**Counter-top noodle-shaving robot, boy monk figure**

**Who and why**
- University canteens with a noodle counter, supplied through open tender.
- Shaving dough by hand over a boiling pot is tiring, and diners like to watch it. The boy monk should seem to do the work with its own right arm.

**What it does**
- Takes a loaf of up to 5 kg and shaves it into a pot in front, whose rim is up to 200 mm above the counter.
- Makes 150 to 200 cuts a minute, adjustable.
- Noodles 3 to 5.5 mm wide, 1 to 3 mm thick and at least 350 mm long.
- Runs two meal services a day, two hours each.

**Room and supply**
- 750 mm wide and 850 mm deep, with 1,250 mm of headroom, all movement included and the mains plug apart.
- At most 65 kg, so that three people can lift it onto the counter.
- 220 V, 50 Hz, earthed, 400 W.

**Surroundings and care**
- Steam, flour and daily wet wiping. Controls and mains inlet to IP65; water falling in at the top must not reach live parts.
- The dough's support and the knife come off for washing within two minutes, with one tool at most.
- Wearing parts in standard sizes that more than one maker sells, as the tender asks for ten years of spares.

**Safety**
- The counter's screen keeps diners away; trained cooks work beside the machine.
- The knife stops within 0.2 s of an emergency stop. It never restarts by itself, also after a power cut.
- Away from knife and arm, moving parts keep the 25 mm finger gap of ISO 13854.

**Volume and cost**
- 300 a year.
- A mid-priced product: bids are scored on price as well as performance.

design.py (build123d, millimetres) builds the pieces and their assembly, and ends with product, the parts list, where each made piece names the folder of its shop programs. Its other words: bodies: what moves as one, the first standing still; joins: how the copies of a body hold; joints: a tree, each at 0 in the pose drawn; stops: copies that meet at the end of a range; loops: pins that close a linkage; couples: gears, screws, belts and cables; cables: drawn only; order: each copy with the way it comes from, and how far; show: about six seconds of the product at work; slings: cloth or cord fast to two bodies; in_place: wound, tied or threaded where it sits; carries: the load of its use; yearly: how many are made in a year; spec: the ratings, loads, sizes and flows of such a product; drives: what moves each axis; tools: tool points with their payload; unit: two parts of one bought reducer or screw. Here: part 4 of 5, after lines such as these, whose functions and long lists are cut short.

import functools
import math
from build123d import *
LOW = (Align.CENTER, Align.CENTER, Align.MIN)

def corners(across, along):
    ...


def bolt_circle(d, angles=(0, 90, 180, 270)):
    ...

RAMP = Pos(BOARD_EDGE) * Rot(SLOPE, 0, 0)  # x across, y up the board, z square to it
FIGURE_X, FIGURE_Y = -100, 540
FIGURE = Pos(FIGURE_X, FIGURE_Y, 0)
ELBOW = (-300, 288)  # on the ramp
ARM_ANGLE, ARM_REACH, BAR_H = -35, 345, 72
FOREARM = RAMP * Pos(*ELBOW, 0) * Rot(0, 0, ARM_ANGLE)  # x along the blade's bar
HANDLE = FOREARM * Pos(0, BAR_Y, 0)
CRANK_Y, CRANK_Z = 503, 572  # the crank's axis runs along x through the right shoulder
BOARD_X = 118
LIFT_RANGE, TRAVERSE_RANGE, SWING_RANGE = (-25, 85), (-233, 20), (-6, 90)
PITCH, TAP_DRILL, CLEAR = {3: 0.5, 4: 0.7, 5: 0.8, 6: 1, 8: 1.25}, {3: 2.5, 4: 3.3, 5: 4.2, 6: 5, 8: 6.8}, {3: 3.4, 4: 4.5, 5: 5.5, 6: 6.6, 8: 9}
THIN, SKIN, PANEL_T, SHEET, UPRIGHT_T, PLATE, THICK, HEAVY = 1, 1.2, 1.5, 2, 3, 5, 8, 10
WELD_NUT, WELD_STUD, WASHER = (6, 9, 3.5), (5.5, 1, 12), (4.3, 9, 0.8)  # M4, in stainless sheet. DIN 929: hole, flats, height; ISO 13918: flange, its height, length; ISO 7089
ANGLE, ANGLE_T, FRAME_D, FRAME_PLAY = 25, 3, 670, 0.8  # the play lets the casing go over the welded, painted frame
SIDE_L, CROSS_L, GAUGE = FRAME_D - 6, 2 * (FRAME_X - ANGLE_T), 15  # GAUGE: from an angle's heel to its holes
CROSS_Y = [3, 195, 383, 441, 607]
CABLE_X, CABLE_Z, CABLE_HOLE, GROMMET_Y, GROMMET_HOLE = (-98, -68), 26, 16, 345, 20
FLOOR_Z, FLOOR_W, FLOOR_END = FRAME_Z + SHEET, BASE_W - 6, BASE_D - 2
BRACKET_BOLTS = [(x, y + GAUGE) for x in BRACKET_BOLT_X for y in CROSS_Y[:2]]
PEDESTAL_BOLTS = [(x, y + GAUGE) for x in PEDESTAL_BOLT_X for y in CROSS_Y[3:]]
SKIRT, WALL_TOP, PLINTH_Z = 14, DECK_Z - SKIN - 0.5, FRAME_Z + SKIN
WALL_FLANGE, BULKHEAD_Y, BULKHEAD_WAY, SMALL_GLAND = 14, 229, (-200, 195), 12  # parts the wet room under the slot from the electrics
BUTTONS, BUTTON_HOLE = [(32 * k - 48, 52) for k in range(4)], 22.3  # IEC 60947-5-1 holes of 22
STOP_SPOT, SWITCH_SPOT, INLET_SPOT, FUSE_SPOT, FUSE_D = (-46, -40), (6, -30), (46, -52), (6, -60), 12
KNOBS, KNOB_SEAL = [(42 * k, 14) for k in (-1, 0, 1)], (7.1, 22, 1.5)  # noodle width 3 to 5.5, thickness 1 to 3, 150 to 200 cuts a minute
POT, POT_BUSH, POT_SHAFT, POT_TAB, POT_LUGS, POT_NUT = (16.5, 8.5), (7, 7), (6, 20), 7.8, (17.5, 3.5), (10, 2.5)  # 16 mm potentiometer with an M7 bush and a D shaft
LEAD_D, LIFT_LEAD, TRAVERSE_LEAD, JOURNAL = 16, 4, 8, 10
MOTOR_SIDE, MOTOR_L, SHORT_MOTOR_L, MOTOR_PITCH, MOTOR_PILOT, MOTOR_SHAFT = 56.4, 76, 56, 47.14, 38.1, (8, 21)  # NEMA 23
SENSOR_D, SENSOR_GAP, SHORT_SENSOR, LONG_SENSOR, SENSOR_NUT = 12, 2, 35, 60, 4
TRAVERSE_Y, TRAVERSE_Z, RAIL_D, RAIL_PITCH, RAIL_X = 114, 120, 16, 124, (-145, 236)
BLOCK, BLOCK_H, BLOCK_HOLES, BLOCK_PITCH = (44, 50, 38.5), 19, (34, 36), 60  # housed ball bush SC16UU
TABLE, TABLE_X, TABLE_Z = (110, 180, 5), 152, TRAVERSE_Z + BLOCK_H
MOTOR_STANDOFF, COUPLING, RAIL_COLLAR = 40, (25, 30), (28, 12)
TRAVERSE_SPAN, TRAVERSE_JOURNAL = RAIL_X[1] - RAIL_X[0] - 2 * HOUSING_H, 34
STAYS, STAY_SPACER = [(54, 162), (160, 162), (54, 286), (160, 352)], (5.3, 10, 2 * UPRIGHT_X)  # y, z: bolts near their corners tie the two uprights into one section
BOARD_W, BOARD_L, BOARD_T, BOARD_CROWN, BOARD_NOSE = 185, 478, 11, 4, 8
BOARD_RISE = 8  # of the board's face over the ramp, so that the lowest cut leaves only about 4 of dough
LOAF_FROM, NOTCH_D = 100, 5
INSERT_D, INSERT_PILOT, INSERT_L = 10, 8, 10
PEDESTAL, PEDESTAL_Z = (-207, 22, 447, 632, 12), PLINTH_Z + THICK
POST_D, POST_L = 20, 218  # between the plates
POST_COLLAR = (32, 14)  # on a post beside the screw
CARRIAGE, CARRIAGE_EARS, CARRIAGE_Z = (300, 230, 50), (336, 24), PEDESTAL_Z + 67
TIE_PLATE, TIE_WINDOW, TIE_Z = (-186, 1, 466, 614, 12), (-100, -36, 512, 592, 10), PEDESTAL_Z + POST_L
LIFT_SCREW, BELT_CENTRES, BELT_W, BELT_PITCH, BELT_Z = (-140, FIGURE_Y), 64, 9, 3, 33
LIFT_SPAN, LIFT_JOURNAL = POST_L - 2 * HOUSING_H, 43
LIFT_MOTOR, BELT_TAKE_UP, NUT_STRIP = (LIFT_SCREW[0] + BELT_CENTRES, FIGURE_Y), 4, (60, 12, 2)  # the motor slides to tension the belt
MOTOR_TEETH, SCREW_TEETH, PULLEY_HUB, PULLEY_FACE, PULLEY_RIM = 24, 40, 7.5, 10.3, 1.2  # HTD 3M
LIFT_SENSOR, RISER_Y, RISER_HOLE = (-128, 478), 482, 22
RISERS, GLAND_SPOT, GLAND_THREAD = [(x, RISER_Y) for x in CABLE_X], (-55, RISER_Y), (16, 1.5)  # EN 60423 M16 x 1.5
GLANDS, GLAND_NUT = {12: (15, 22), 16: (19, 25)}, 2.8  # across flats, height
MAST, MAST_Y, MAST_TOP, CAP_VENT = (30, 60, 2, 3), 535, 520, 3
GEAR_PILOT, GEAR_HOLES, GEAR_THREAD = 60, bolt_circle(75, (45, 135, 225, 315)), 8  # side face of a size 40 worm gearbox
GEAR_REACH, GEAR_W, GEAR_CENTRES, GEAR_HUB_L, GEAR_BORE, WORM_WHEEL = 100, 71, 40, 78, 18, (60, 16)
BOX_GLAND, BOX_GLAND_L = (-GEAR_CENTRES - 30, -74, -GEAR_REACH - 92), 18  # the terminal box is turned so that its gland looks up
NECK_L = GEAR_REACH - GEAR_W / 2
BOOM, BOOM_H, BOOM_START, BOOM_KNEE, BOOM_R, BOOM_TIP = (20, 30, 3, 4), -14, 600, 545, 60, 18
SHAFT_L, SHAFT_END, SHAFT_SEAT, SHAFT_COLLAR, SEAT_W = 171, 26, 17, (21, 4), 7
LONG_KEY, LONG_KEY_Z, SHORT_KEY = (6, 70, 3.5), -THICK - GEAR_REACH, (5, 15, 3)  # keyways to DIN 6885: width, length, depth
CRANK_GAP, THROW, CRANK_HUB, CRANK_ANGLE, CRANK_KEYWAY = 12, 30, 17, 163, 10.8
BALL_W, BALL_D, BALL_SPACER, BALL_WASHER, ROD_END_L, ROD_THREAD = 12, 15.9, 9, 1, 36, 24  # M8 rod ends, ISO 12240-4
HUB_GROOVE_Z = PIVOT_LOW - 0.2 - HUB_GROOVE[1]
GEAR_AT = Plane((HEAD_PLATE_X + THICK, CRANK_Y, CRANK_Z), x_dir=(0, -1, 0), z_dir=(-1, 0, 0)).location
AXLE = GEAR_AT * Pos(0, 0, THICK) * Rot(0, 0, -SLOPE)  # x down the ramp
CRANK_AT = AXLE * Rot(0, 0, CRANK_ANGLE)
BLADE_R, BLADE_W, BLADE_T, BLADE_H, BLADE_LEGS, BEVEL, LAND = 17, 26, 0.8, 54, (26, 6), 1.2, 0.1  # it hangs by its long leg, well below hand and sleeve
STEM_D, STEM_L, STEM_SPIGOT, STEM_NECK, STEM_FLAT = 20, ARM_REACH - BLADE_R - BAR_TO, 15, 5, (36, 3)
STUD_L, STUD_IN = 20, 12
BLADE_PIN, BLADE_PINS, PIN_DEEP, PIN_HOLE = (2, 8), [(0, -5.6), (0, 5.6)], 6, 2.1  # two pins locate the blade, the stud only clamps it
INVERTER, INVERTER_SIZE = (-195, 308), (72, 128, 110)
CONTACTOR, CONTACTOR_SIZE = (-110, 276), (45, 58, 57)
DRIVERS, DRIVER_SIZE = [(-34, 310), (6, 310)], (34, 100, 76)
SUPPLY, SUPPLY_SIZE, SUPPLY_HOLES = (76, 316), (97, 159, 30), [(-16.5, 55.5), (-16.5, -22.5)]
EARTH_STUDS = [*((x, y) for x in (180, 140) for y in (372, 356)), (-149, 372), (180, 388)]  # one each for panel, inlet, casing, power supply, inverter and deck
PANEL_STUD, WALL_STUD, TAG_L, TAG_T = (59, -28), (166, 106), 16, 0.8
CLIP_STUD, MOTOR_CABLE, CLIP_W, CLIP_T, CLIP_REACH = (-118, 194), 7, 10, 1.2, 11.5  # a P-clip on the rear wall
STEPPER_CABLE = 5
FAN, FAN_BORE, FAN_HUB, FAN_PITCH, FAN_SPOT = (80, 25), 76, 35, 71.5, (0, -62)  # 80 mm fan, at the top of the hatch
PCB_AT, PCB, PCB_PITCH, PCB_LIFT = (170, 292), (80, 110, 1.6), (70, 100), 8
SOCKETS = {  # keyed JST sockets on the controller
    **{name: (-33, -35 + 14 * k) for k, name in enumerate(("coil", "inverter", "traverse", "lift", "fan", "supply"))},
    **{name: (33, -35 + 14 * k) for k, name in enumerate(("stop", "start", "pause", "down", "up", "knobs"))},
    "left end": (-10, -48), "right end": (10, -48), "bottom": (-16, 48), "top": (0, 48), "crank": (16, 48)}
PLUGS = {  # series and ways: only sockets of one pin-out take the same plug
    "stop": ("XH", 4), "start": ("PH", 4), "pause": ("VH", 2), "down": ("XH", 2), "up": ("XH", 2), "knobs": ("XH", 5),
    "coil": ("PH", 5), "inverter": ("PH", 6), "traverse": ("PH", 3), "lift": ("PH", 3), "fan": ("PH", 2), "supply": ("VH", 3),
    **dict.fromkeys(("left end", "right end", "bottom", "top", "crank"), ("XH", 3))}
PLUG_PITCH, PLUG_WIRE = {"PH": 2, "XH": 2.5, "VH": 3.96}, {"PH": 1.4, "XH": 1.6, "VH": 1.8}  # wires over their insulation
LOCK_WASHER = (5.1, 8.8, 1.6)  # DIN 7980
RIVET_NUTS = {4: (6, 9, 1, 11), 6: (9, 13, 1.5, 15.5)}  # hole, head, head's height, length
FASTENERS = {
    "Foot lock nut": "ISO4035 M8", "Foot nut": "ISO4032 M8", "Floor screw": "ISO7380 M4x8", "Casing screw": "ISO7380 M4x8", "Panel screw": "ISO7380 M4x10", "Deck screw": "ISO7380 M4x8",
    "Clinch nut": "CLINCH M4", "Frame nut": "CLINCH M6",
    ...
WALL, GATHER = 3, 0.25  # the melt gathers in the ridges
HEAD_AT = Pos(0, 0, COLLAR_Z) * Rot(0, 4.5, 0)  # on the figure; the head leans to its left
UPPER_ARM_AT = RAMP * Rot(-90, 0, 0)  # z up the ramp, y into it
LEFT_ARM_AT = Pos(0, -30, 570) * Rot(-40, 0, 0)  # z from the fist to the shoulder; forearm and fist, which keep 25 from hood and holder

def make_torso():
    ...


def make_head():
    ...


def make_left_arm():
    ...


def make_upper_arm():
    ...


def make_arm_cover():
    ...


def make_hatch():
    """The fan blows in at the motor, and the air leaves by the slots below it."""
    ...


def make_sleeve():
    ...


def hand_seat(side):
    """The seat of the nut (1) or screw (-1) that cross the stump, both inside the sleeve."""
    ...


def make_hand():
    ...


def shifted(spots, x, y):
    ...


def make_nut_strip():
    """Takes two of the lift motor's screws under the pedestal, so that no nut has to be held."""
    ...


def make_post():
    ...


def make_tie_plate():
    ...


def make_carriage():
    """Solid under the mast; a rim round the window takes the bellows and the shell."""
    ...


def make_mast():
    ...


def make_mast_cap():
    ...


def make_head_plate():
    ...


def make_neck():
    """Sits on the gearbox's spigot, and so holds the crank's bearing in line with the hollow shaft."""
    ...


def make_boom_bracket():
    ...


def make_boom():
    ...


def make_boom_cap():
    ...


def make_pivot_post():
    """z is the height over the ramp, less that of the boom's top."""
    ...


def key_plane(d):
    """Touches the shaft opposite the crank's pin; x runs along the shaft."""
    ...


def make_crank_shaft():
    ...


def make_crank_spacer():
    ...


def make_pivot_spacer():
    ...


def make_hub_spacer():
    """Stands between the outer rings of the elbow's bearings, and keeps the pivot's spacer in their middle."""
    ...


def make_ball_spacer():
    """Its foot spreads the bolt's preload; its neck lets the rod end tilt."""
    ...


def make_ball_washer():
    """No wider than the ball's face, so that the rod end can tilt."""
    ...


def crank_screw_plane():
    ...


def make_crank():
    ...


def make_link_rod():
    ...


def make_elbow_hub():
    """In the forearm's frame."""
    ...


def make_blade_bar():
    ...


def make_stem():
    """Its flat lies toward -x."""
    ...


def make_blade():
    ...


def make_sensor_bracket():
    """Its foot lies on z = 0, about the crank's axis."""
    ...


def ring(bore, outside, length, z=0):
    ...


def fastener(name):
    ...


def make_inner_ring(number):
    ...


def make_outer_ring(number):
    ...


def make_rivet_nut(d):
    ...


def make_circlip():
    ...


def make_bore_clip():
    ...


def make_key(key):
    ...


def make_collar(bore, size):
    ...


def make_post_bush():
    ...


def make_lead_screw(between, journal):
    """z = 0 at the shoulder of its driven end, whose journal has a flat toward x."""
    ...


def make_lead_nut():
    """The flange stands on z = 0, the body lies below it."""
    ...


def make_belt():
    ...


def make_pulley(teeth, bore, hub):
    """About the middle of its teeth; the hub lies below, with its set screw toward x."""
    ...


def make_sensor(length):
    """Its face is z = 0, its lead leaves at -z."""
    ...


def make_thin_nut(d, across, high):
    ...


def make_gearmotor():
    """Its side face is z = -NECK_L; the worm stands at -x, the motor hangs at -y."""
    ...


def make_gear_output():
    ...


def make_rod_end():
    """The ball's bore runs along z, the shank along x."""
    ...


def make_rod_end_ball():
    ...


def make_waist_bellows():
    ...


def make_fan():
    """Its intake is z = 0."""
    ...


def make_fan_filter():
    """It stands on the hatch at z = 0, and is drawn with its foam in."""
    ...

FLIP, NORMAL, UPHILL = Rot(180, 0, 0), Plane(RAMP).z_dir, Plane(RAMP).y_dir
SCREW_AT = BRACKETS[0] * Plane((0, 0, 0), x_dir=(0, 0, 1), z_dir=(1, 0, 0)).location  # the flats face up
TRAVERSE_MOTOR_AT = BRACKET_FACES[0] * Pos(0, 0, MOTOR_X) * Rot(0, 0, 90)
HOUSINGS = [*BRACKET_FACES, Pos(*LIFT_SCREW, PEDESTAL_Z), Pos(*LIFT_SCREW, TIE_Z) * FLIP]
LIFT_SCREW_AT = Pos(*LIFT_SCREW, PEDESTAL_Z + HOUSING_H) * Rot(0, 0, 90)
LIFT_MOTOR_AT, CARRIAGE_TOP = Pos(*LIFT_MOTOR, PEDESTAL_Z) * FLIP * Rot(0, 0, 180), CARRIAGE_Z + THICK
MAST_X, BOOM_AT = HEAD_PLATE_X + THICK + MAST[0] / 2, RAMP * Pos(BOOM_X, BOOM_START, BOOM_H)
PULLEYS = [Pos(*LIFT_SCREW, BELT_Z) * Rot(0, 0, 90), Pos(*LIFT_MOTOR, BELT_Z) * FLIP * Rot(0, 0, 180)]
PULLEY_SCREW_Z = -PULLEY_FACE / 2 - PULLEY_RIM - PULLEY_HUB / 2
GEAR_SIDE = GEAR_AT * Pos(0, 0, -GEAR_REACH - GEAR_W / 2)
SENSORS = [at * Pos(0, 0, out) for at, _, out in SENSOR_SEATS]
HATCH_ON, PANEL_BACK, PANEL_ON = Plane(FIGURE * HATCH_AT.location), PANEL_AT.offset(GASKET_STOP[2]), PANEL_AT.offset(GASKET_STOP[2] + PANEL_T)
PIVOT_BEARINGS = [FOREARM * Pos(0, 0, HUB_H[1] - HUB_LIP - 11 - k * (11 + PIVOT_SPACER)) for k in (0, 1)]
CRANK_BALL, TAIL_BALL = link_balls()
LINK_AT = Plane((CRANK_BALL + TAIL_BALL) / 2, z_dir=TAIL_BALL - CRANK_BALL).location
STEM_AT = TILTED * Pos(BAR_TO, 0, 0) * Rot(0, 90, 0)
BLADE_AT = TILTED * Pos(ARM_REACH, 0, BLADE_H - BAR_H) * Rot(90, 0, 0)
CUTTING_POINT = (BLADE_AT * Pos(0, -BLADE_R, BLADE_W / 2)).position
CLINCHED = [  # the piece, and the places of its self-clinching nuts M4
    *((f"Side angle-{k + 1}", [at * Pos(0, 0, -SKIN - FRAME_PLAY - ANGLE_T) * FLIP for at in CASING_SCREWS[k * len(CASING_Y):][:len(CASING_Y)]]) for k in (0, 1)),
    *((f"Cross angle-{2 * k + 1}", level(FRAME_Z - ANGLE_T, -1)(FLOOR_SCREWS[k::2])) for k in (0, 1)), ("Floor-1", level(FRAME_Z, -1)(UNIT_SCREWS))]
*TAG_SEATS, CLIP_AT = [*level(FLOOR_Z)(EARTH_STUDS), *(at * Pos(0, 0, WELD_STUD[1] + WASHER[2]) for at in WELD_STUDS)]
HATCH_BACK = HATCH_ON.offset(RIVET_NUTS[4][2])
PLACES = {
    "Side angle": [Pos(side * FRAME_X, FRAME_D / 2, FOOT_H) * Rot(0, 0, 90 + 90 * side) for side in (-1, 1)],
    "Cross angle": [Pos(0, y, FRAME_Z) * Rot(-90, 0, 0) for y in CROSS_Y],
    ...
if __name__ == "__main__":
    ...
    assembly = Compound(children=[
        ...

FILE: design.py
        *[at * make_post() for at in PLACES["Post"]],  # Post
        *[at * fastener("Post screw") for at in PLACES["Post screw"]],  # Post screw
        *[at * make_collar(POST_D, POST_COLLAR) for at in PLACES["Post collar"]],  # Post collar
        *[at * fastener("Collar screw") for at in PLACES["Collar screw"]],  # Collar screw
        Pos(0, 0, TIE_Z) * make_tie_plate(),  # Tie plate-1
        *[at * fastener("Lift motor screw") for at in PLACES["Lift motor screw"]],  # Lift motor screw
        *[at * make_nut_strip() for at in PLACES["Nut strip"]],  # Nut strip
        LIFT_SCREW_AT * make_lead_screw(LIFT_SPAN, LIFT_JOURNAL),  # Lift screw-1
        Pos(*LIFT_SCREW, CARRIAGE_Z) * FLIP * Rot(0, 0, 90) * make_lead_nut(),  # Lift nut-1
        *[at * fastener("Lift nut screw") for at in PLACES["Lift nut screw"]],  # Lift nut screw
        PULLEYS[0] * make_pulley(SCREW_TEETH, JOURNAL, 17),  # Screw pulley-1
        PULLEYS[1] * make_pulley(MOTOR_TEETH, MOTOR_SHAFT[0], 16),  # Motor pulley-1
        *[at * fastener("Pulley screw") for at in PLACES["Pulley screw"]],  # Pulley screw
        Pos(*LIFT_SCREW, BELT_Z) * make_belt(),  # Belt-1
        *[at * make_sensor(SHORT_SENSOR) for at in PLACES["Short sensor"]],  # Short sensor
        *[at * make_sensor(LONG_SENSOR) for at in PLACES["Long sensor"]],  # Long sensor
        *[at * make_thin_nut(SENSOR_D, 17, SENSOR_NUT) for at in PLACES["Sensor nut"]],  # Sensor nut
        Pos(0, 0, CARRIAGE_Z) * make_carriage(),  # Carriage-1
        *[at * make_post_bush() for at in PLACES["Post bush"]],  # Post bush
        *[at * fastener("Bush screw") for at in PLACES["Bush screw"]],  # Bush screw
        Pos(*LIFT_SENSOR, CARRIAGE_TOP) * fastener("Switch dog"),  # Switch dog-1
        Pos(FIGURE_X, FIGURE_Y, PLINTH_Z) * make_waist_bellows(),  # Waist bellows-1
        Pos(MAST_X, MAST_Y, CARRIAGE_TOP) * make_mast(),  # Mast-1
        Pos(MAST_X, MAST_Y, MAST_TOP) * make_mast_cap(),  # Mast cap-1
        GEAR_AT * make_head_plate(),  # Head plate-1
        GEAR_AT * Pos(0, 0, THICK) * make_neck(),  # Neck-1
        GEAR_AT * make_gearmotor(),  # Gearmotor-1
        CRANK_AT * Pos(0, 0, -THICK - GEAR_REACH) * make_gear_output(),  # Gear output-1
        *[at * fastener("Gearbox screw") for at in PLACES["Gearbox screw"]],  # Gearbox screw
        GEAR_SIDE * make_sensor_bracket(),  # Sensor bracket-1
        *[at * fastener("Sensor bracket screw") for at in PLACES["Sensor bracket screw"]],  # Sensor bracket screw
        FIGURE * make_torso(),  # Torso-1
        FIGURE * HEAD_AT * make_head(),  # Head-1
        FIGURE * LEFT_ARM_AT * make_left_arm(),  # Left arm-1
        UPPER_ARM_AT * make_upper_arm(),  # Upper arm-1
        UPPER_ARM_AT * make_arm_cover(),  # Arm cover-1
        HATCH_BACK.location * make_hatch(),  # Hatch-1
        HATCH_BACK.location * Pos(*FAN_SPOT) * make_fan(),  # Fan-1
        HATCH_BACK.location * Pos(*FAN_SPOT, WALL) * make_fan_filter(),  # Fan filter-1
        *[at * fastener("Fan screw") for at in PLACES["Fan screw"]],  # Fan screw
        *[at * fastener("Fan nut") for at in PLACES["Fan nut"]],  # Fan nut
        *[at * make_rivet_nut(6) for at in PLACES["Waist nut"]],  # Waist nut
        *[at * make_rivet_nut(4) for at in PLACES["Hatch nut"]],  # Hatch nut
        *[at * make_rivet_nut(4) for at in PLACES["Cover nut"]],  # Cover nut
        *[at * fastener("Waist screw") for at in PLACES["Waist screw"]],  # Waist screw
        *[at * fastener("Hatch screw") for at in PLACES["Hatch screw"]],  # Hatch screw
        *[at * fastener("Cover screw") for at in PLACES["Cover screw"]],  # Cover screw
        AXLE * make_boom_bracket(),  # Boom bracket-1
        *[at * fastener("Boom screw") for at in PLACES["Boom screw"]],  # Boom screw
        BOOM_AT * make_boom(),  # Boom-1
        BOOM_AT * Rot(-90, 0, 0) * make_boom_cap(),  # Boom cap-1
        RAMP * Pos(*ELBOW, BOOM_H + BOOM[1] / 2) * make_pivot_post(),  # Pivot post-1
        AXLE * Pos(0, 0, -SEAT_W) * make_outer_ring(6903),  # Crank bearing outer-1
        AXLE * Pos(0, 0, -SEAT_W) * make_inner_ring(6903),  # Crank bearing inner-1
        CRANK_AT * make_crank_shaft(),  # Crank shaft-1
        CRANK_AT * key_plane(GEAR_BORE).location * Pos(LONG_KEY_Z, 0, -LONG_KEY[2]) * make_key(LONG_KEY),  # Long key-1
        CRANK_AT * key_plane(SHAFT_SEAT).location * Pos(CRANK_GAP + HEAVY / 2, 0, -SHORT_KEY[2]) * Box(HEAVY, SHORT_KEY[0], SHORT_KEY[0], align=LOW),  # Short key-1
        CRANK_AT * make_crank_spacer(),  # Crank spacer-1
        CRANK_AT * Pos(0, 0, CRANK_GAP) * make_crank(),  # Crank-1
        CRANK_AT * Pos(0, 0, CRANK_GAP) * crank_screw_plane().offset(-0.5).location * fastener("Crank screw"),  # Crank screw-1
        *[at * make_ball_spacer() for at in PLACES["Ball spacer"]],  # Ball spacer
        *[at * make_rod_end_ball() for at in PLACES["Rod end ball"]],  # Rod end ball
        *[at * make_ball_washer() for at in PLACES["Ball washer"]],  # Ball washer
        *[at * fastener("Crank bolt") for at in PLACES["Crank bolt"]],  # Crank bolt
        *[at * fastener("Tail bolt") for at in PLACES["Tail bolt"]],  # Tail bolt
        *[at * make_rod_end() for at in PLACES["Rod end"]],  # Rod end
        *[at * fastener("Jam nut") for at in PLACES["Jam nut"]],  # Jam nut
        LINK_AT * make_link_rod(),  # Link rod-1
        FOREARM * make_elbow_hub(),  # Elbow hub-1
        *[at * make_outer_ring(6202) for at in PLACES["Pivot bearing"]],  # Pivot bearing outer
        *[at * make_inner_ring(6202) for at in PLACES["Pivot bearing"]],  # Pivot bearing inner
        PIVOT_BEARINGS[1] * Pos(0, 0, 11) * make_pivot_spacer(),  # Pivot spacer-1
        PIVOT_BEARINGS[1] * Pos(0, 0, 11) * make_hub_spacer(),  # Hub spacer-1
        PIVOT_BEARINGS[0] * Pos(0, 0, 11.05) * make_circlip(),  # Circlip-1
        FOREARM * Pos(0, 0, HUB_GROOVE_Z + 0.05) * make_bore_clip(),  # Bore clip-1
        *[at * fastener("Clamp screw") for at in PLACES["Clamp screw"]],  # Clamp screw
        HANDLE * Pos(0, 0, BAR_H) * make_blade_bar(),  # Blade bar-1
        STEM_AT * make_stem(),  # Stem-1
        *[at * ring(0, *BLADE_PIN) for at in PLACES["Blade pin"]],  # Blade pin
        STEM_AT * Pos(0, 0, STEM_L - STUD_IN) * ring(0, 5, STUD_L),  # Blade stud-1
        BLADE_AT * make_blade(),  # Blade-1
        STEM_AT * Pos(0, 0, STEM_L + BLADE_T) * ring(*LOCK_WASHER),  # Blade washer-1
        STEM_AT * Pos(0, 0, STEM_L + BLADE_T + LOCK_WASHER[2]) * fastener("Blade nut"),  # Blade nut-1
        HANDLE * make_hand(),  # Hand-1
        HANDLE * hand_seat(-1).location * fastener("Hand screw"),  # Hand screw-1
        HANDLE * hand_seat(1).location * fastener("Hand nut"),  # Hand nut-1
        UPPER_ARM_AT * make_sleeve(),  # Sleeve-1
    ])


# ---- The product
STEEL, STAINLESS, ALUMINIUM = "mild steel S235", "stainless steel 304", "aluminium 6061-T6"
ROBE, SKIN_TONE, FRAME_PAINT, BRUSHED = "#e2c9a2 paint", "#dfb9a2 paint", "dark grey paint", "brushed stainless steel"

MADE = {
    **dict.fromkeys(("Side angle", "Cross angle", "Carriage", "Mast", "Mast cap", "Head plate", "Boom bracket", "Boom", "Boom cap", "Pivot post"), (STEEL, FRAME_PAINT)),
    **dict.fromkeys(("Rail bracket", "Table", "Pedestal", "Nut strip", "Tie plate", "Crank", "Link rod"), (STEEL, "zinc steel")),
    **dict.fromkeys(("Wall", "Rear wall", "Cowl", "Bulkhead", "Deck", "Coaming", "Guard", "Hood", "Plinth", "Panel", "Door", "Left upright", "Right upright", "Holder"), (STAINLESS, BRUSHED)),
    **dict.fromkeys(("Blade bar", "Stem", "Crank spacer", "Pivot spacer", "Ball spacer", "Ball washer"), (STAINLESS, "stainless steel")),
    **dict.fromkeys(("Floor", "Sensor bracket"), ("galvanised steel DX51D", "zinc steel")),
    **dict.fromkeys(("Bearing housing", "Nut bar", "Neck", "Elbow hub", "Hub spacer"), (ALUMINIUM, "aluminium")),
    **dict.fromkeys(("Rail", "Post"), ("hardened shaft steel", "chrome")),
    **dict.fromkeys(("Torso", "Left arm", "Upper arm", "Arm cover"), ("PVC", ROBE)),
    "Head": ("PVC", SKIN_TONE), "Hand": ("PETG", "#e4d7be paint"), "Hatch": ("ABS", ROBE), "Crank shaft": ("steel C45", "blackened steel"), "Blade": ("stainless steel 420", "polished stainless steel"),
    "Dough board": ("beech", "#d9a548 beech"), "Filler": ("acetal (POM)", "black plastic"), "Controller": ("FR4", "green"), "Panel gasket": ("foam", "black foam")}


def xyz(vector):
    return [round(v, 3) + 0 for v in vector]


def thread(male, d, start, end, pitch=None):
    return {"male": male, "d": d, "pitch": pitch or PITCH[d], "from": xyz(start), "to": xyz(end)}


def tapped(d, spots, z0, z1):
    return [thread(False, d, (x, y, z0), (x, y, z1)) for x, y in spots]


def bought(name, material, finish, grams, *threads, **more):
    return {"bought": name, "material": material, "finish": finish, "grams": grams, **({"threads": list(threads)} if threads else {}), **more}


def sensor(length):
    return bought(f"inductive proximity switch M12x1 x {length}, NPN NO, 4 mm, 24 V", "brass", "nickel", length, thread(True, SENSOR_D, (0, 0, 0), (0, 0, -length), 1))


def button(name, colour):
    return bought(f"{name}, IP65", "PA6", f"{colour} plastic", 30, thread(True, 22, (0, 0, 0), (0, 0, -20), 1))


def rivet_nut(d):
    _, _, high, length = RIVET_NUTS[d]
    return bought(f"blind rivet nut M{d}, flat head, grip 2.5-4.5, steel, as set", "zinc steel", "zinc steel", {4: 1.4, 6: 4.5}[d], *tapped(d, [(0, 0)], high - 0.58 * length, high - length))


def collar(d, size):
    return bought(f"set collar DIN 705 A {d}", "steel", "zinc steel", 3 * d, thread(False, 6, (d / 2, 0, size[1] / 2), (size[0] / 2, 0, size[1] / 2)))


def pulley(teeth, bore, hub):
    return bought(f"flanged pulley {teeth}-3M-09 (HTD), bored {bore}, one set screw", "aluminium", "aluminium", teeth - 8, thread(False, 4, (bore / 2, 0, PULLEY_SCREW_Z), (hub / 2, 0, PULLEY_SCREW_Z)))


STEPPER, SHORT_STEPPER = (f"NEMA stepper motor 23, 56 x {length}, D shaft 8, {rating}" for length, rating in ((MOTOR_L, "1.9 N m, 24 V 2.8 A"), (SHORT_MOTOR_L, "1.2 N m, 24 V 4.2 A, 1.3 mH")))
GEARMOTOR = "worm gearmotor, size 40 gearbox 7.5 : 1 with hollow shaft 18, 63 frame motor 3 x 220 V 250 W 1370 rpm"
ROD_END = "rod end SI8T/K (ISO 12240-4), M8 inside, lined, tilts 14 degrees"
LIFT_SET = f"lead screw Tr16x{LIFT_LEAD} x {LIFT_SPAN} with machined ends and flanged bronze nut"
TRAVERSE_SET = f"lead screw Tr16x{TRAVERSE_LEAD} P4, two starts, x {TRAVERSE_SPAN}, stainless, with machined ends and flanged bronze nut"
BOUGHT = {
    **{name: {"bought": size} for name, size in FASTENERS.items()},
    **{f"{name} bearing {part}": {"bought": f"BEARING {number}"} for name, number in (("Screw", 6200), ("Pivot", 6202), ("Crank", 6903)) for part in ("inner", "outer")},
    "Foot": bought("levelling foot M8 x 20, base 30 with rubber pad, 100 kg", "steel", "black plastic", 22, thread(True, 8, (0, 0, 8), (0, 0, 28))),
    "Grommet": bought("quick-fit grommet for a 20 mm hole in 2 mm sheet, bore 15", "rubber", "black rubber", 2),
    **{name: bought(f"snap-in cable grommet for a {hole} mm hole in {t} mm plate, bore {hole - 2.4:g}", "rubber", "black rubber", 1)
       for name, t, hole in (("Frame bush", ANGLE_T, CABLE_HOLE), ("Tie bush", PLATE, CABLE_HOLE), ("Riser bush", THICK, RISER_HOLE))},
    "Cable gland": {"bought": "GLAND M16"}, "Cable clip": bought("nylon cable clamp (P-clip) for 7 mm cable, M4, as screwed shut", "PA6", "black plastic", 0.7),
    "Bulkhead gland": {"bought": "GLAND M12"},
    "Gland nut": bought("hex lock nut M12x1.5, 15 across flats, 2.8 high", "brass", "nickel", 2.3, thread(False, SMALL_GLAND, (0, 0, 0), (0, 0, GLAND_NUT), 1.5)),
    "Bulkhead strip": bought("self-adhesive closed-cell EPDM foam strip 6 x 5, cut to length", "foam", "black foam", 3),
    "Gasket spacer": bought("round spacer M4 x 2, bore 4.3, outside 8, A2", "stainless steel", "stainless steel", 0.6),
    "Weld nut": bought("hexagon weld nut DIN 929 M4, A2", "stainless steel", "stainless steel", 1.1, *tapped(4, [(0, 0)], WELD_NUT[2], -0.6)),
    "Weld stud": bought("weld stud M4 x 12, ISO 13918 PT, A2", "stainless steel", "stainless steel", 1, thread(True, 4, (0, 0, 2), (0, 0, WELD_STUD[2]))),
    "Potentiometer": bought("rotary potentiometer 16 mm, 10k linear, D shaft 20, M7, sealed shaft IP65", "zinc steel", "zinc steel", 8, thread(True, POT_BUSH[0], (0, 0, 1), (0, 0, POT_BUSH[1]), 0.75)),
    "Potentiometer washer": bought("sealing washer 7 x 22, A2 with a bonded EPDM face, as screwed down", "stainless steel", "stainless steel", 3),
    "Potentiometer nut": bought("panel nut M7x0.75", "brass", "nickel", 0.8, thread(False, POT_BUSH[0], (0, 0, 0), (0, 0, POT_NUT[1]), 0.75)),
    "Knob": bought("fluted push-on knob, 20 across, with pointer, for a 6 mm D shaft", "ABS", "black plastic", 3),
    "Fan": bought("axial fan 80 x 80 x 25, 24 V 2.4 W, 64 m3/h", "PBT-GF30", "black plastic", 74),
    "Fan filter": bought("filter guard for an 80 mm fan, 84 x 84 x 10, with clip-on cover and washable foam", "ABS", "black plastic", 20),
    "Start button": button("push button 22 mm, momentary, 2 NO, green", "green"), "Pause button": button("push button 22 mm, momentary, 1 NC, red", "red"),
    "Feed button": button("push button 22 mm, momentary, 1 NO, blue", "blue"), "Emergency stop": button("emergency stop button 22 mm, one-piece, 40 mm head, twist release, 2 NC", "red"),
    "Button nut": bought("panel nut M22x1", "PA6", "black plastic", 2, thread(False, 22, (0, 0, 0), (0, 0, 3), 1)),
    "Mains inlet": bought("sealed round mains inlet 22 mm, 2 poles and earth, 250 V 10 A, IP67 with its screw-locked plug", "PA6", "black plastic", 18, thread(True, 22, (0, 0, 0), (0, 0, -14), 1)),
    "Main switch": button("mains selector switch 22 mm, 2 positions, maintained, two-pole, 250 V 10 A", "black"),
    "Fuse holder": bought("sealed panel fuse holder IP67 with slow 6.3 A fuse 5 x 20, 250 V", "PA6", "black plastic", 8, thread(True, FUSE_D, (0, 0, 0), (0, 0, -12), 1)),
    "Fuse holder nut": bought("panel nut M12x1", "PA6", "black plastic", 0.3, thread(False, FUSE_D, (0, 0, 0), (0, 0, 2.5), 1)),
    "Inverter": bought("frequency inverter 0.4 kW, 1 x 220 V in, 3 x 220 V 2.5 A out, speed input 0-10 V", "PC", "grey plastic", 900),
    "Contactor": bought("mini contactor, 4 NO poles, 9 A, coil 24 V DC 3 W", "PA6", "light grey plastic", 220),
    "Stepper driver": bought("stepper driver 20-50 V 4.2 A, step and direction inputs 5-24 V", "aluminium", "black paint", 230),
    "Power supply": bought("switching power supply LRS-150-24, 220 V in, 24 V 6.5 A 150 W out, with terminal cover", "aluminium", "aluminium", 480, *tapped(3, SUPPLY_HOLES, 0, 4)),
    "Earth tag": bought("ring terminal M4, 1.5 mm2", "copper", "tin", 1),
    "Rail collar": collar(RAIL_D, RAIL_COLLAR), "Post collar": collar(POST_D, POST_COLLAR),
    "Traverse screw": bought(TRAVERSE_SET, "stainless steel", "stainless steel", 470), "Traverse nut": bought(TRAVERSE_SET, "bronze", "bronze", 230),
    "Lift screw": bought(LIFT_SET, "steel C45", "bright steel", 270), "Lift nut": bought(LIFT_SET, "bronze", "bronze", 230),
    "Shim": bought("shim ring DIN 988 22 x 30 x 0.5", "steel", "bright steel", 1.3),
    "Casing packer": bought("slotted shim 12 x 20 for M4, A2, 0.8 thick or as the gap needs", "stainless steel", "stainless steel", 1.3),
    "Levelling shim": bought("pack of shim rings DIN 988 5 x 10, A2, 2 thick", "stainless steel", "stainless steel", 0.9),
    "Blade stud": bought("stud bolt DIN 976 M5 x 20, A2-70", "stainless steel", "stainless steel", 2.5, thread(True, 5, (0, 0, 0), (0, 0, STUD_L))),
    "Blade washer": bought("spring lock washer M5, DIN 7980, square section, 5.1 x 8.8 x 1.6, A2, pressed flat", "stainless steel", "stainless steel", 0.4),
    "Coupling": bought("flexible jaw coupling 25 x 30, bores 8 and 10, set screws", "aluminium", "aluminium", 30,
                       *(thread(False, 4, (d / 2, 0, z), (COUPLING[0] / 2, 0, z)) for d, z in ((MOTOR_SHAFT[0], 6), (JOURNAL, COUPLING[1] - 6)))),
    "Stepper": bought(STEPPER, "steel", "black paint", 1020), "Stepper shaft": bought(STEPPER, "steel", "bright steel", 30),
    "Short stepper": bought(SHORT_STEPPER, "steel", "black paint", 675), "Short stepper shaft": bought(SHORT_STEPPER, "steel", "bright steel", 25),
    "Motor spacer": bought(f"round spacer M5 x {MOTOR_STANDOFF}, bore 5.3, outside 10, aluminium", "aluminium", "aluminium", 6),
    "Stay spacer": bought("round spacer M5 x {2}, bore {0}, outside {1}, A2".format(*STAY_SPACER), "stainless steel", "stainless steel", 4.5),
    "Rail block": bought("linear bearing block SC16UU, 774 N", "aluminium", "aluminium", 200, *tapped(5, corners(*BLOCK_HOLES), 0, -12)),
    "Post bush": bought("centre-flanged linear ball bush LMFC20LUU, 20 x 32 x 80", "bearing steel", "bright steel", 260),
    **dict.fromkeys(("Open bellows", "Folded bellows"), bought("pleated way cover, coated fabric, 168 wide, 20 to 280 long", "fabric", "black fabric", 90)),
    "Waist bellows": bought("pleated lift bellows, coated fabric, 290 x 230, 45 to 170 high, with a hook-and-loop seam", "fabric", "black fabric", 130),
    "Sleeve": bought("cook's oversleeve, coated fabric, with elastic cuffs", "fabric", "#8d96a3 fabric", 30),
    "Wood insert": bought("threaded insert for hardwood M5 x 10, self-cutting, flush", "stainless steel", "stainless steel", 4, thread(True, INSERT_D, (0, 0, 0), (0, 0, -INSERT_L), -3), *tapped(5, [(0, 0)], -2, -INSERT_L)),
    "Peg": bought("slotted shoulder screw DIN 923 M5 x 2.5, A2", "stainless steel", "stainless steel", 4, thread(True, 5, (0, 0, 0), (0, 0, -7))),
    "Screw pulley": pulley(SCREW_TEETH, JOURNAL, 17), "Motor pulley": pulley(MOTOR_TEETH, MOTOR_SHAFT[0], 16),
    "Belt": bought("toothed belt HTD 225-3M-09", "rubber", "black rubber", 5),
    "Short sensor": sensor(SHORT_SENSOR), "Long sensor": sensor(LONG_SENSOR),
    "Sensor nut": bought("sensor lock nut M12x1", "brass", "nickel", 4, thread(False, SENSOR_D, (0, 0, 0), (0, 0, SENSOR_NUT), 1)),
    "Gearmotor": bought(GEARMOTOR, "aluminium", "#3c6ea8 paint", 6300, *tapped(6, GEAR_HOLES, -NECK_L, -NECK_L - GEAR_THREAD),
                        *tapped(6, GEAR_HOLES, -NECK_L - GEAR_W, GEAR_THREAD - NECK_L - GEAR_W)),
    "Gear output": bought(GEARMOTOR, "steel", "bright steel", 540),
    "Waist nut": rivet_nut(6), "Hatch nut": rivet_nut(4), "Cover nut": rivet_nut(4),
    "Long key": bought("parallel key DIN6885 A 6 x 6 x 70, steel C45", "steel C45", "bright steel", 19), "Short key": bought("parallel key DIN6885 B 5 x 5 x 10, square ends, steel C45", "steel C45", "bright steel", 2),
    "Rod end": bought(ROD_END, "zinc steel", "zinc steel", 33, thread(False, 8, (ROD_END_L, 0, 0), (ROD_END_L - 16, 0, 0))), "Rod end ball": bought(ROD_END, "bearing steel", "chrome", 10),
    "Bore clip": bought("bore circlip DIN 472 35 x 1.5, groove 37 x 1.6", "spring steel", "blackened spring steel", 3.5),
    "Circlip": bought("shaft circlip DIN 471 15 x 1, groove 14.3 x 1.1", "spring steel", "blackened spring steel", 0.7)}


def places(name):
    return PLACES.get(name.removesuffix(" inner").removesuffix(" outer"), [None])


def copies(*names):
    """All copies of each piece, or those whose numbers follow its name in a tuple."""
    chosen = [(name, *range(1, len(places(name)) + 1)) if isinstance(name, str) else name for name in names]
    return [f"{name}-{k}" for name, *numbers in chosen for k in numbers]


def joined(how, name, others):
    return [[copy, other, how] for copy in copies(name) for other in others]


def put(way, travel, *names):
    return {"put": copies(*names), "from": xyz(way), "travel": travel}


def fit(name, *numbers, travel=25, way=1):
    """Steps that bring copies in along their own axes."""
    ways = {}
    for k in numbers or range(1, len(places(name)) + 1):
        ways.setdefault(tuple(xyz(Plane(places(name)[k - 1]).z_dir * way)), []).append(k)
    return [put(axis, travel, (name, *chosen)) for axis, chosen in ways.items()]


def clinched(copy):
    """The numbers of the self-clinching nuts in that copy."""
    return [k for k, holder in enumerate((holder for holder, nuts in CLINCHED for _ in nuts), 1) if holder == copy]


def framed(k):
    """The numbers of the frame's nuts in that cross angle."""
    return [number for number, (_, y) in enumerate(BRACKET_BOLTS + PEDESTAL_BOLTS, 1) if y == CROSS_Y[k - 1] + GAUGE]


def earthed(*numbers):
    return [*fit("Earth tag", *numbers, travel=15), *fit("Earth nut", *numbers, travel=15)]


def studded(*numbers):
    return [*fit("Weld stud", *numbers, travel=15), *fit("Stud washer", *numbers, travel=15)]


def group(name, first, steps, unit=(), **arrival):
    """What is built aside on its first piece, with the rest of that bought unit, and then put in."""
    return [{"group": name, "steps": [{"put": copies(first, *unit)}, *steps]}, {"put": [f"@{name}"], **arrival}]


def arrive(way, travel):
    return {"from": xyz(way), "travel": travel}


def housing(k):
    """A housing with its screws, and the shim in the one at a lead screw's far end."""
    return [*fit("Bearing housing", k, travel=15), *fit("Housing screw", *range(4 * k - 3, 4 * k + 1)), *([] if k % 2 else fit("Shim", k // 2, travel=15))]


def journalled(*numbers):
    """Bearings are pressed onto a lead screw by their inner rings."""
    return [put(-Plane(HOUSINGS[k - 1]).z_dir, 50, ("Screw bearing outer", k), ("Screw bearing inner", k)) for k in numbers]


def sensor_unit(name, number, k):
    return [*fit("Sensor nut", 2 * k, travel=8), *fit(name, number, travel=75), *fit("Sensor nut", 2 * k - 1, travel=60)]


def cable(d, *corners, colour="black", bust_from=None, radii=None):
    """A cable that is bent round each corner, at 3.4 d or its own radius; from corner number bust_from on it rides with the bust."""
    points = [Vector(p) for p in corners]
    ways = [(b - a).normalized() for a, b in zip(points, points[1:])]
    body = lambda k: "base" if bust_from is None or k < bust_from else "bust"
    through = [[body(0), xyz(points[0]), xyz(ways[0])]]
    for k, (corner, come, go) in enumerate(zip(points[1:], ways, ways[1:]), 1):
        cut = (radii[k - 1] if radii else 3.4 * d) * math.tan(math.radians(come.get_angle(go)) / 2)
        through += [[body(k), xyz(corner - come * cut), xyz(come)], [body(k), xyz(corner + go * cut), xyz(go)]]
    through.append([body(len(ways)), xyz(points[-1]), xyz(ways[-1])])
    return {"d": d, "finish": f"{colour} rubber", "through": [through[0], *(b for a, b in zip(through, through[1:]) if math.dist(a[1], b[1]) > 0.01)]}


def arch(d, start, z, end, **more):
    return cable(d, start, (*start[:2], z), (*end[:2], z), end, **more)


def socket(name, along=0):
    """along: pitches from the socket's middle."""
    return PCB_AT[0] + SOCKETS[name][0], PCB_AT[1] + SOCKETS[name][1] + along * PLUG_PITCH[PLUGS[name][0]], FLOOR_Z + PCB_LIFT + PCB[2]


def terminal(unit, x, y, z):
    return unit[0] + x, unit[1] + y, FLOOR_Z + z


def behind_panel(spot, deep=30):
    return tuple(PANEL_ON.from_local_coords((*spot, -deep)))


def button_lead(name, spot, way):
    """One of the wires from a socket to a button."""
    (x, y, z), end = socket(name, way / 2), behind_panel((spot[0] + 2.5 * way, spot[1]))
    return cable(PLUG_WIRE[PLUGS[name][0]], (x, y, z), (x, y, end[2]), end, colour="grey" if way > 0 else "blue")


def mains_link(start, end, x, colour):
    """A single core between two terminals behind the panel."""
    return cable(2.5, start, (x, *start[1:]), (x, *end[1:]), end, colour=colour)


def knob_lead(k):
    (x, y, z), lugs = socket("knobs"), behind_panel((KNOBS[k][0], KNOBS[k][1] - POT_LUGS[0]), PANEL_T + POT_LUGS[1])
    return arch(3, (x, y + 3.5 * (k - 1), z), lugs[2] - 11, lugs, colour="grey")


def end_lead(name, tail):
    """From a switch in the bulkhead round to its socket."""
    (x, y, _), back = socket(name), 22
    return cable(3, tail, (tail[0], y + back, tail[2]), (x, y + back, tail[2]), (x, y, tail[2]), socket(name), colour="grey")


def tag(k, beyond=0):
    """The end of an earth tag's barrel, or a point beyond it."""
    return tuple((PLACES["Earth tag"][k - 1] * Pos(TAG_L + beyond, 0, 2)).position)


def earth(k, z, *onward):
    """A wire that rises from a tag on the floor."""
    return cable(2.5, tag(k), tag(k, 10), (*tag(k, 10)[:2], z), *onward, colour="green")


def to_column(start, z, x, y=RISER_Y, inside=0):
    """From a terminal over to a grommet, and under the floor to the lift's pedestal; inside: how far it runs inside the bends of the others."""
    return start, (*start[:2], z), (x, GROMMET_Y + inside, z), (x, GROMMET_Y + inside, CABLE_Z + inside), (x, y - inside, CABLE_Z + inside)


def fan_lead(way):
    """One of the two wires from a socket to the fan."""
    start, off = socket("fan", way / 2), 0.75 * way
    loop = [(CABLE_X[0], RISER_Y - 4 - off), (LOOP_X, 510), (LOOP_X, 600), (0, 632), (FIGURE_X + FAN[0] / 2, 632)]
    run = to_column(start, 175 + off, CABLE_X[0], inside=4 + off)
    return cable(1.4, *run, *((*spot, 355 + off) for spot in loop), colour="red" if way > 0 else "black", bust_from=6)


def layer(turn, start, step):
    """The moves of one row of cuts. The board stands while the blade goes down and comes back in its own groove, and steps while the blade is above the loaf."""
    moves = []
    for k in range(1, CUTS + 1):
        top = TOP_CENTRE + 360 * (turn + k)
        moves += [({"crank": top - STEP_ANGLE / 2}, 360 - STEP_ANGLE), ({"crank": top + STEP_ANGLE / 2, "traverse": start + step * k}, STEP_ANGLE)]
    return [{"move": move, "seconds": round(angle / CRANK_SPEED, 3), "steady": True} for move, angle in moves]


CRANK_SPEED, TOP_CENTRE, STEP_ANGLE, CUTS, NOODLE_W, FIRST_CUT = 1096, 204, 80, 7, 5, -70
UP, DOWN, LEFT, RIGHT, FRONT, REAR = (0, 0, 1), (0, 0, -1), (-1, 0, 0), (1, 0, 0), (0, -1, 0), (0, 1, 0)
ALONG_ARM, ACROSS_ARM = Plane(FOREARM).x_dir, Plane(FOREARM).y_dir
SUPPLY_AT = lambda x: terminal(SUPPLY, x, SUPPLY_SIZE[1] / 2 - 7, 18)
CONTACTOR_AT = lambda x, y: terminal(CONTACTOR, x, y, CONTACTOR_SIZE[2])
INVERTER_AT = lambda x: terminal(INVERTER, x, INVERTER_SIZE[1] / 2 - 15, 60)
DRIVER_AT = lambda k, y: terminal(DRIVERS[k], 8, y, DRIVER_SIZE[2])
SENSOR_TAILS = [tuple((at * Pos(0, 0, -length)).position) for at, length in zip(SENSORS, (SHORT_SENSOR,) * 3 + (LONG_SENSOR,) * 2)]
STEPPER_LEADS = [tuple((at * Pos(0, -MOTOR_SIDE / 2 - 4, 7 - length)).position) for at, length in ((TRAVERSE_MOTOR_AT, SHORT_MOTOR_L), (LIFT_MOTOR_AT, MOTOR_L))]
INLET_LIVE, INLET_NEUTRAL, INLET_EARTH = (behind_panel(spot, 22) for spot in shifted(bolt_circle(10, (150, 30, 270)), *INLET_SPOT))
FUSE_IN, FUSE_OUT = (behind_panel(spot) for spot in shifted([(0, -3), (0, 3)], *FUSE_SPOT))
SWITCH_LIVE, SWITCH_NEUTRAL, SWITCH_OUT = (behind_panel(spot) for spot in shifted([(-4, -4), (4, -4), (0, 4)], *SWITCH_SPOT))
INVERTER_EARTH = terminal(INVERTER, 12, EARTH_STUDS[4][1] - INVERTER[1], 60)
CLIPPED = [tuple((CLIP_AT * Pos(-CLIP_REACH, y, MOTOR_CABLE / 2 + CLIP_T)).position) for y in (26, -26)]
MOTOR_GLAND = tuple((GEAR_AT * Pos(BOX_GLAND)).position)
MOTOR_WAY_X, LOOP_X, LOOP_Z, LOOP_R = CABLE_X[1] + 2.7, 35, 590, math.dist(GLAND_SPOT, MOTOR_GLAND[:2]) / 2
MOTOR_RUN = [INVERTER_AT(24), (*INVERTER_AT(24)[:2], CLIPPED[0][2]), *CLIPPED, (MOTOR_WAY_X, GROMMET_Y - 3, CLIPPED[0][2]), (MOTOR_WAY_X, GROMMET_Y - 3, CABLE_Z),
             (MOTOR_WAY_X, RISER_Y + 2, CABLE_Z), (MOTOR_WAY_X, RISER_Y + 2, 150), (*GLAND_SPOT, 240), (*GLAND_SPOT, LOOP_Z), (*MOTOR_GLAND[:2], LOOP_Z), MOTOR_GLAND]
WAY_X, WAY_Z = BULKHEAD_WAY

product = {
    "name": "Knife-shaved noodle robot",
    "yearly": 300,
    "pieces": {**{name: {"folder": name.lower().replace(" ", "_"), "material": material, "finish": finish} for name, (material, finish) in MADE.items()}, **BOUGHT},
    "bodies": {
        "base": [],
        "table": copies("Table", "Rail block", "Block screw", "Nut bar", "Nut bar screw", "Traverse nut", "Traverse nut screw", "Left upright", "Right upright", "Upright screw", "Filler", "Filler bolt",
                        "Filler nut", "Stay spacer", "Stay bolt", "Stay nut", "Holder", "Levelling shim", "Holder screw", "Dough board", "Wood insert", "Peg"),
        "traverse screw": copies("Traverse screw", ("Screw bearing inner", 1, 2), "Coupling", "Coupling screw", "Short stepper shaft"),
        "lift screw": copies("Lift screw", ("Screw bearing inner", 3, 4), "Screw pulley", ("Pulley screw", 1)),
        "lift rotor": copies("Stepper shaft", "Motor pulley", ("Pulley screw", 2)),
        "bust": copies("Carriage", "Post bush", "Bush screw", "Switch dog", "Lift nut", "Lift nut screw", "Mast", "Mast cap", "Head plate", "Neck", "Gearmotor", "Gearbox screw", "Sensor bracket", "Sensor bracket screw",
                       ("Short sensor", 3), ("Sensor nut", 5, 6), "Torso", "Head", "Left arm", "Upper arm", "Arm cover", "Hatch", "Waist nut", "Hatch nut", "Cover nut", "Waist screw", "Hatch screw",
                       "Cover screw", "Fan", "Fan filter", "Fan screw", "Fan nut", ("Shim", 3), "Boom bracket", "Boom screw", "Boom", "Boom cap", "Pivot post", "Crank bearing outer", "Pivot bearing inner", "Pivot spacer", "Circlip", "Sleeve"),
        "crank": copies("Gear output", "Crank shaft", "Crank bearing inner", "Long key", "Short key", "Crank spacer", "Crank", "Crank screw", ("Ball spacer", 1), ("Rod end ball", 1), ("Ball washer", 1),
                        "Crank bolt"),
        "link": copies("Link rod", "Rod end", "Jam nut"),
        "forearm": copies("Elbow hub", "Pivot bearing outer", "Hub spacer", "Bore clip", "Clamp screw", ("Ball spacer", 2), ("Rod end ball", 2), ("Ball washer", 2), "Tail bolt", "Blade bar", "Stem", "Blade",
                          "Blade pin", "Blade stud", "Blade washer", "Blade nut", "Hand", "Hand screw", "Hand nut")},
    "joins": [
        # Set screws, the blade's stud, and the screws of gearbox, boom, crank, tail and holder are fitted with medium threadlocker, which is not listed
        *joined("weld", "Cross angle", copies("Side angle")),  # MIG, in a jig
        *joined("weld", "Wall", copies("Rear wall", "Bulkhead", "Weld nut")), *joined("weld", "Deck", copies("Coaming", "Guard", "Hood")), ["Coaming-1", "Coaming-2", "weld"],  # spot and TIG
        ["Cowl-1", "Rear wall-1", "weld"],  # TIG
        ["Panel gasket-1", "Wall-1", "glue"], ["Bulkhead strip-1", "Floor-1", "glue"], ["Bulkhead strip-2", "Deck-1", "glue"],  # self-adhesive
        *([f"Weld stud-{k}", f"{sheet}-1", "weld"] for k, sheet in enumerate(("Panel", "Rear wall", "Deck", "Rear wall"), 1)),
        *joined("weld", "Mast", copies("Carriage", "Head plate")), *joined("weld", "Boom", copies("Boom bracket", "Pivot post")), ["Stem-1", "Blade bar-1", "weld"],  # in jigs
        *joined("weld", "Mast cap", copies("Mast", "Head plate")), *joined("weld", "Boom cap", copies("Boom", "Boom bracket")),
        *joined("press", "Blade pin", copies("Stem")), *([f"Knob-{k}", f"Potentiometer-{k}", "press"] for k in (1, 2, 3)),
        *joined("glue", "Torso", copies("Head", "Left arm", "Upper arm")),
        *([f"Clinch nut-{k}", copy, "press"] for copy, _ in CLINCHED for k in clinched(copy)), *([f"Frame nut-{number}", f"Cross angle-{k}", "press"] for k in range(1, 6) for number in framed(k)),
        *joined("press", "Floor", copies("Controller standoff", "Earth stud")),  # self-clinching
        *joined("crimp", "Torso", copies("Waist nut", "Hatch nut")), *joined("crimp", "Upper arm", copies("Cover nut")),
        *joined("press", "Traverse screw", copies(("Screw bearing inner", 1, 2))), *joined("press", "Lift screw", copies(("Screw bearing inner", 3, 4))),
        ["Crank bearing inner-1", "Crank shaft-1", "press"], *joined("press", "Elbow hub", copies("Pivot bearing outer")),
        ["Circlip-1", "Pivot post-1", "snap"], ["Bore clip-1", "Elbow hub-1", "snap"], *joined("snap", "Floor", copies("Grommet")), *joined("snap", "Tie plate", copies("Tie bush")),
        *joined("snap", "Pedestal", copies("Riser bush")),
        *([f"Frame bush-{k + 1}", f"Cross angle-{3 + k // 2}", "snap"] for k in range(4)), ["Blade bar-1", "Elbow hub-1", "clamp"],
        ["Dough board-1", "Holder-1", "rests"],  # its pegs also hang in the holder's keyholes
        # The bellows hold by hook-and-loop tape, and come off for washing
        *joined("glue", "Deck", copies("Open bellows", "Folded bellows")), ["Open bellows-1", "Right upright-1", "glue"], ["Folded bellows-1", "Left upright-1", "glue"],
        *joined("glue", "Waist bellows", copies("Plinth", "Carriage"))],
    "joints": [
        {"name": "lift", "type": "slide", "on": "base", "moves": "bust", "at": [*LIFT_SCREW, CARRIAGE_Z], "axis": UP, "range": LIFT_RANGE},
        {"name": "crank", "type": "hinge", "on": "bust", "moves": "crank", "at": xyz(AXLE.position), "axis": LEFT},
        {"name": "swing", "type": "hinge", "on": "bust", "moves": "forearm", "at": xyz((FOREARM * Pos(0, 0, BLADE_H)).position), "axis": xyz(NORMAL), "range": SWING_RANGE},
        {"name": "link", "type": "ball", "on": "forearm", "moves": "link", "at": xyz(TAIL_BALL), "axis": xyz(Plane(LINK_AT).z_dir)},
        {"name": "traverse", "type": "slide", "on": "base", "moves": "table", "at": [TABLE_X, TRAVERSE_Y, TRAVERSE_Z], "axis": RIGHT, "range": TRAVERSE_RANGE},
        {"name": "traverse screw", "type": "hinge", "on": "base", "moves": "traverse screw", "at": xyz(SCREW_AT.position), "axis": RIGHT},
        {"name": "lift screw", "type": "hinge", "on": "base", "moves": "lift screw", "at": [*LIFT_SCREW, PEDESTAL_Z], "axis": UP},
        {"name": "lift rotor", "type": "hinge", "on": "base", "moves": "lift rotor", "at": [*LIFT_MOTOR, PEDESTAL_Z], "axis": UP}],
    "loops": [{"between": ["link", "crank"], "type": "ball", "at": xyz(CRANK_BALL), "axis": LEFT}],
    "couples": [
        {"follows": "traverse screw", "drive": "traverse", "ratio": -360 / TRAVERSE_LEAD, "between": ["Traverse screw-1", "Traverse nut-1"], "unit": True},
        {"follows": "lift screw", "drive": "lift", "ratio": -360 / LIFT_LEAD, "between": ["Lift screw-1", "Lift nut-1"], "unit": True},
        {"follows": "lift rotor", "drive": "lift screw", "between": ["Motor pulley-1", "Screw pulley-1"], "belt": "Belt-1"}],
    "stops": [
        *({"joint": "lift", "at": end, "between": ["Post bush-2", f"Post collar-{k}"]} for k, end in enumerate(LIFT_RANGE, 1)),
        *({"joint": "traverse", "at": end, "between": [f"Rail block-{2 * k - 1}", f"Rail collar-{k}"]} for k, end in enumerate(TRAVERSE_RANGE, 1))],
    # The sleeve's elastic cuffs grip the upper arm and the wrist, and are no joins
    "slings": [["Sleeve-1", "bust", "forearm"], ["Waist bellows-1", "base", "bust"], ["Open bellows-1", "base", "table"], ["Folded bellows-1", "base", "table"]],
    # Lift: half the stepper's holding torque, through a screw of 35% efficiency that locks itself. Crank: 1.74 N m through a worm of 85%, 183 cuts a minute.
    # Traverse: the low-inductance winding gives 0.55 N m at 900 rpm on 24 V, through a screw of 55%. The hardest step, 5.5 in 67 ms (80 degrees of crank at 200 cuts a minute)
    # with 5 kg of dough, takes 5.8 m/s2 and 0.36 N m. The step count is checked against the end switch after every row.
    "drives": [
        {"joint": "lift", "by": ["Stepper-1", "Stepper shaft-1"], "rated": 800, "peak": 1500, "speed": 15},
        {"joint": "crank", "by": ["Gearmotor-1", "Gear output-1"], "rated": 11, "peak": 22, "speed": CRANK_SPEED},
        {"joint": "traverse", "by": ["Short stepper-1", "Short stepper shaft-1"], "rated": 235, "peak": 360, "speed": 120}],
    "tools": [{"on": "Blade-1", "at": xyz(CUTTING_POINT), "payload_kg": 0.1}, {"on": "Dough board-1", "at": xyz((RAMP * Pos(BOARD_X, (LOAF_FROM + BOARD_L) / 2, BOARD_RISE + BOARD_CROWN)).position), "payload_kg": 5}],
    "carries": [{"on": ["Dough board-1"], "newtons": 50}],

    # 220 V, 4 A: sealed inlet > fuse in the live core > two-pole main switch > power supply > contactor poles 1 and 2 > inverter > swing motor (1.3 A, four cores with earth).
    # Earth: inlet > floor; floor > panel, casing, deck, power supply and inverter, each from its own stud; inverter > swing motor and the bust's steel.
    # Frame, plinth and door are bonded by their screws.
    # 24 V, 6.5 A from the power supply: > contactor pole 3 > both stepper drivers (lift 2.8 A, traverse 4.2 A a phase; 3 A from the supply, as they move in turn) > steppers; > controller (0.5 A) > the bust's fan (0.1 A), and a switching regulator for 5 V, 0.1 A.
    # Controller: step and direction to each driver, run and speed to the inverter, and the contactor's coil;
    # inputs from four buttons, three knobs, two switches at the traverse's ends, two at the lift's and one at the crank.
    # Power latch: +24 V > emergency stop's first contact > Start's first contact, or contactor pole 4 > contactor's coil.
    # Run latch: +24 V > emergency stop's second contact > Pause (normally closed) > Start's second contact, or the run relay's own > that relay's coil and the inverter's run input.
    # The processor can drop either latch but close neither: after Pause, a stop, a broken wire or a power cut, only Start moves the knife (once for the power, once more to cut).
    # Emergency stop: it opens both latches, and so cuts the power of all three drives and takes the 24 V off the run and step inputs;
    # the inverter, on its charged link, brakes the swing down a ramp of 0.1 s (1.3 N m, 55 degrees of crank). The controller reads both contacts, and won't start if they differ.
    # No axis has a holding brake: the lift's screw locks itself, and the traverse is level.
    # The swing motor's cable is PUR drag-chain cable 4G0.75, 300/500 V, 6.7 to 7 across, for bends of 4 d where it lies and 5 d where it flexes. It is gripped by a clip beside the inverter
    # and by a gland at each end of its loop, which stands upright and rolls with the lift at 6.5 d.
    "cables": [
        mains_link(INLET_LIVE, FUSE_IN, 214, "brown"), mains_link(FUSE_OUT, SWITCH_LIVE, 214, "brown"), mains_link(INLET_NEUTRAL, SWITCH_NEUTRAL, 210, "blue"),
        cable(5, SWITCH_OUT, (SUPPLY_AT(38)[0], *SWITCH_OUT[1:]), (*SUPPLY_AT(38)[:2], SWITCH_OUT[2]), SUPPLY_AT(38)),
        earth(1, tag(7, 12)[2], tag(7, 12), tag(7)), earth(2, INLET_EARTH[2], INLET_EARTH), earth(6, tag(9)[2], tag(9)),
        earth(3, tag(8, 20)[2], tag(8, 20), tag(8)), earth(4, 90, (*SUPPLY_AT(14)[:2], 90), SUPPLY_AT(14)), earth(5, 125, (*INVERTER_EARTH[:2], 125), INVERTER_EARTH),
        arch(5, SUPPLY_AT(26), 190, CONTACTOR_AT(-15, 20)), arch(5, CONTACTOR_AT(-15, -20), 180, INVERTER_AT(-24)),
        arch(4, SUPPLY_AT(-38), 160, CONTACTOR_AT(0, 20), colour="red"), arch(4, CONTACTOR_AT(0, -20), 150, DRIVER_AT(0, 10), colour="red"), arch(4, DRIVER_AT(0, 20), 140, DRIVER_AT(1, 10), colour="red"),
        arch(4, SUPPLY_AT(-10), 90, socket("supply", -0.5), colour="red"), arch(3, socket("inverter"), 168, INVERTER_AT(0), colour="grey"),
        arch(3, socket("coil", -1.5), 136, CONTACTOR_AT(15, -20)), arch(3, socket("coil", 0.5), 128, CONTACTOR_AT(15, 20)),  # the coil, and pole 4 that holds it
        arch(3, socket("lift"), 144, DRIVER_AT(0, -30), colour="grey"), arch(3, socket("traverse"), 132, DRIVER_AT(1, -30), colour="grey"),
        *(button_lead(name, spot, way) for name, spot in zip(("start", "pause", "down", "up"), BUTTONS) for way in (-1, 1)),
        *(button_lead("start", BUTTONS[0], way) for way in (-3, 3)), *(button_lead("stop", STOP_SPOT, way) for way in (-3, -1, 1, 3)), *(knob_lead(k) for k in range(len(KNOBS))),
        end_lead("left end", SENSOR_TAILS[0]), end_lead("right end", SENSOR_TAILS[1]),
        cable(STEPPER_CABLE, DRIVER_AT(1, 38), (*DRIVER_AT(1, 38)[:2], WAY_Z), (WAY_X, 270, WAY_Z), (WAY_X, 180, WAY_Z), (STEPPER_LEADS[0][0], 180, WAY_Z), (STEPPER_LEADS[0][0], 180, TRAVERSE_Z),
              STEPPER_LEADS[0]),
        cable(STEPPER_CABLE, *to_column(DRIVER_AT(0, 38), 170, CABLE_X[1] - 4), (CABLE_X[1] - 4, RISER_Y, STEPPER_LEADS[1][2]), (CABLE_X[1] - 4, *STEPPER_LEADS[1][1:])),
        cable(MOTOR_CABLE, *MOTOR_RUN, bust_from=9, radii=[4 * MOTOR_CABLE] * 8 + [LOOP_R] * 2),
        cable(3, *to_column(socket("bottom"), 150, CABLE_X[0] - 4, LIFT_SENSOR[1])[:4], (CABLE_X[0] - 4, 450, CABLE_Z), (CABLE_X[0] - 4, LIFT_SENSOR[1], 18), (*LIFT_SENSOR, 18), SENSOR_TAILS[3], colour="grey"),
        cable(3, *to_column(socket("top"), 155, CABLE_X[0]), (CABLE_X[0], RISER_Y, 292), (*LIFT_SENSOR, 292), SENSOR_TAILS[4], colour="grey"),
        cable(3, *to_column(socket("crank"), 160, CABLE_X[0] + 4), (CABLE_X[0] + 4, RISER_Y, 345), (20, 595, 345), (20, 595, 322), (-30, 595, 322), (-30, 595, CRANK_Z),
              (SENSOR_TAILS[2][0], 595, CRANK_Z), SENSOR_TAILS[2], colour="grey", bust_from=6),
        *(fan_lead(way) for way in (-1, 1))],
    "order": [
        {"put": copies("Side angle")}, *(step for k in (1, 2) for step in fit("Clinch nut", *clinched(f"Side angle-{k}"), travel=6)),
        *(step for k in range(1, 6)
          for step in group(f"cross angle {k}", ("Cross angle", k), [put(DOWN, 8, ("Clinch nut", *clinched(f"Cross angle-{k}")), ("Frame nut", *framed(k)))], **arrive(UP, 40))),
        *fit("Frame bush", travel=10), *fit("Foot lock nut", travel=8), put(DOWN, 30, "Foot"), *fit("Foot nut"),
        *group("floor", "Floor", [put(DOWN, 15, "Controller standoff", "Earth stud", ("Clinch nut", *clinched("Floor-1"))), put(UP, 10, "Grommet", ("Bulkhead strip", 1)),
                                  put(UP, 20, "Power supply"), *fit("Supply screw")], **arrive(UP, 30)),
        *fit("Floor screw"), put(UP, 20, "Inverter", "Contactor", "Stepper driver", "Controller"), *fit("Unit screw"), *fit("Controller screw"), *earthed(1, 2, 3, 4, 5, 6),
        *group("traverse", "Table", [
            put(DOWN, 20, "Rail block", "Nut bar"), *fit("Block screw"), *fit("Nut bar screw"), put(RIGHT, 320, "Traverse screw", "Traverse nut"), *fit("Traverse nut screw"), *journalled(1, 2),
            *group("stand", "Left upright", [*fit("Filler bolt", travel=40), *fit("Stay bolt", travel=40), put(LEFT, 30, "Filler", "Stay spacer"), put(LEFT, 30, "Right upright"),
                                             *fit("Filler nut"), *fit("Stay nut")], **arrive(UP, 20)), *fit("Upright screw"),
            put(LEFT, 360, "Rail"), put(LEFT, 25, ("Rail collar", 1)), put(RIGHT, 25, ("Rail collar", 2)),
            *(step for k, way in ((1, LEFT), (2, RIGHT))
              for step in group(f"bracket {k}", ("Rail bracket", k), housing(k), **arrive(way, 60))),
            *fit("Rail screw"), *fit("Collar screw", 1, 2), put(LEFT, 25, "Coupling"), put(LEFT, 20, "Motor spacer"), put(LEFT, 30, "Short stepper", "Short stepper shaft"),
            *fit("Traverse motor screw", travel=80), *fit("Coupling screw")], **arrive(UP, 60)),
        *fit("Bracket bolt"),
        *group("walls", "Wall", [
            *fit("Weld nut", travel=6), put(UP, 220, "Bulkhead"),
            *group("rear wall", "Rear wall", [put(REAR, 20, "Cowl"), *studded(2, 4), *earthed(8), *fit("Cable clip", travel=15), *fit("Clip nut", travel=15)], **arrive(REAR, 40)),
            *fit("Bulkhead gland", travel=15), *fit("Gland nut", travel=15), *sensor_unit("Short sensor", 1, 1), *sensor_unit("Short sensor", 2, 2)], **arrive(UP, 400)),
        put(UP, 40, "Plinth"), put(DOWN, 22, "Casing packer"), *fit("Casing screw"),
        put(RIGHT, 10, "Panel gasket"), *fit("Gasket spacer", travel=10),
        *group("panel", "Panel", [*studded(1), *earthed(7), put(RIGHT, 40, "Fuse holder"), *fit("Fuse holder nut", travel=35),
                                  put(RIGHT, 40, "Start button", "Pause button", "Feed button", "Emergency stop", "Main switch", "Mains inlet"), *fit("Button nut", travel=35),
                                  put(LEFT, 30, "Potentiometer"), *fit("Potentiometer washer"), *fit("Potentiometer nut"), *fit("Knob")], **arrive(RIGHT, 40)),
        put(LEFT, 20, "Door"), *fit("Panel screw"),
        *group("deck", "Deck", [put(UP, 15, ("Coaming", 1)), put(UP, 15, ("Coaming", 2)), put(UP, 20, "Guard", "Hood"), *studded(3), *earthed(9), *fit("Bulkhead strip", 2)], **arrive(UP, 200)), *fit("Deck screw"),
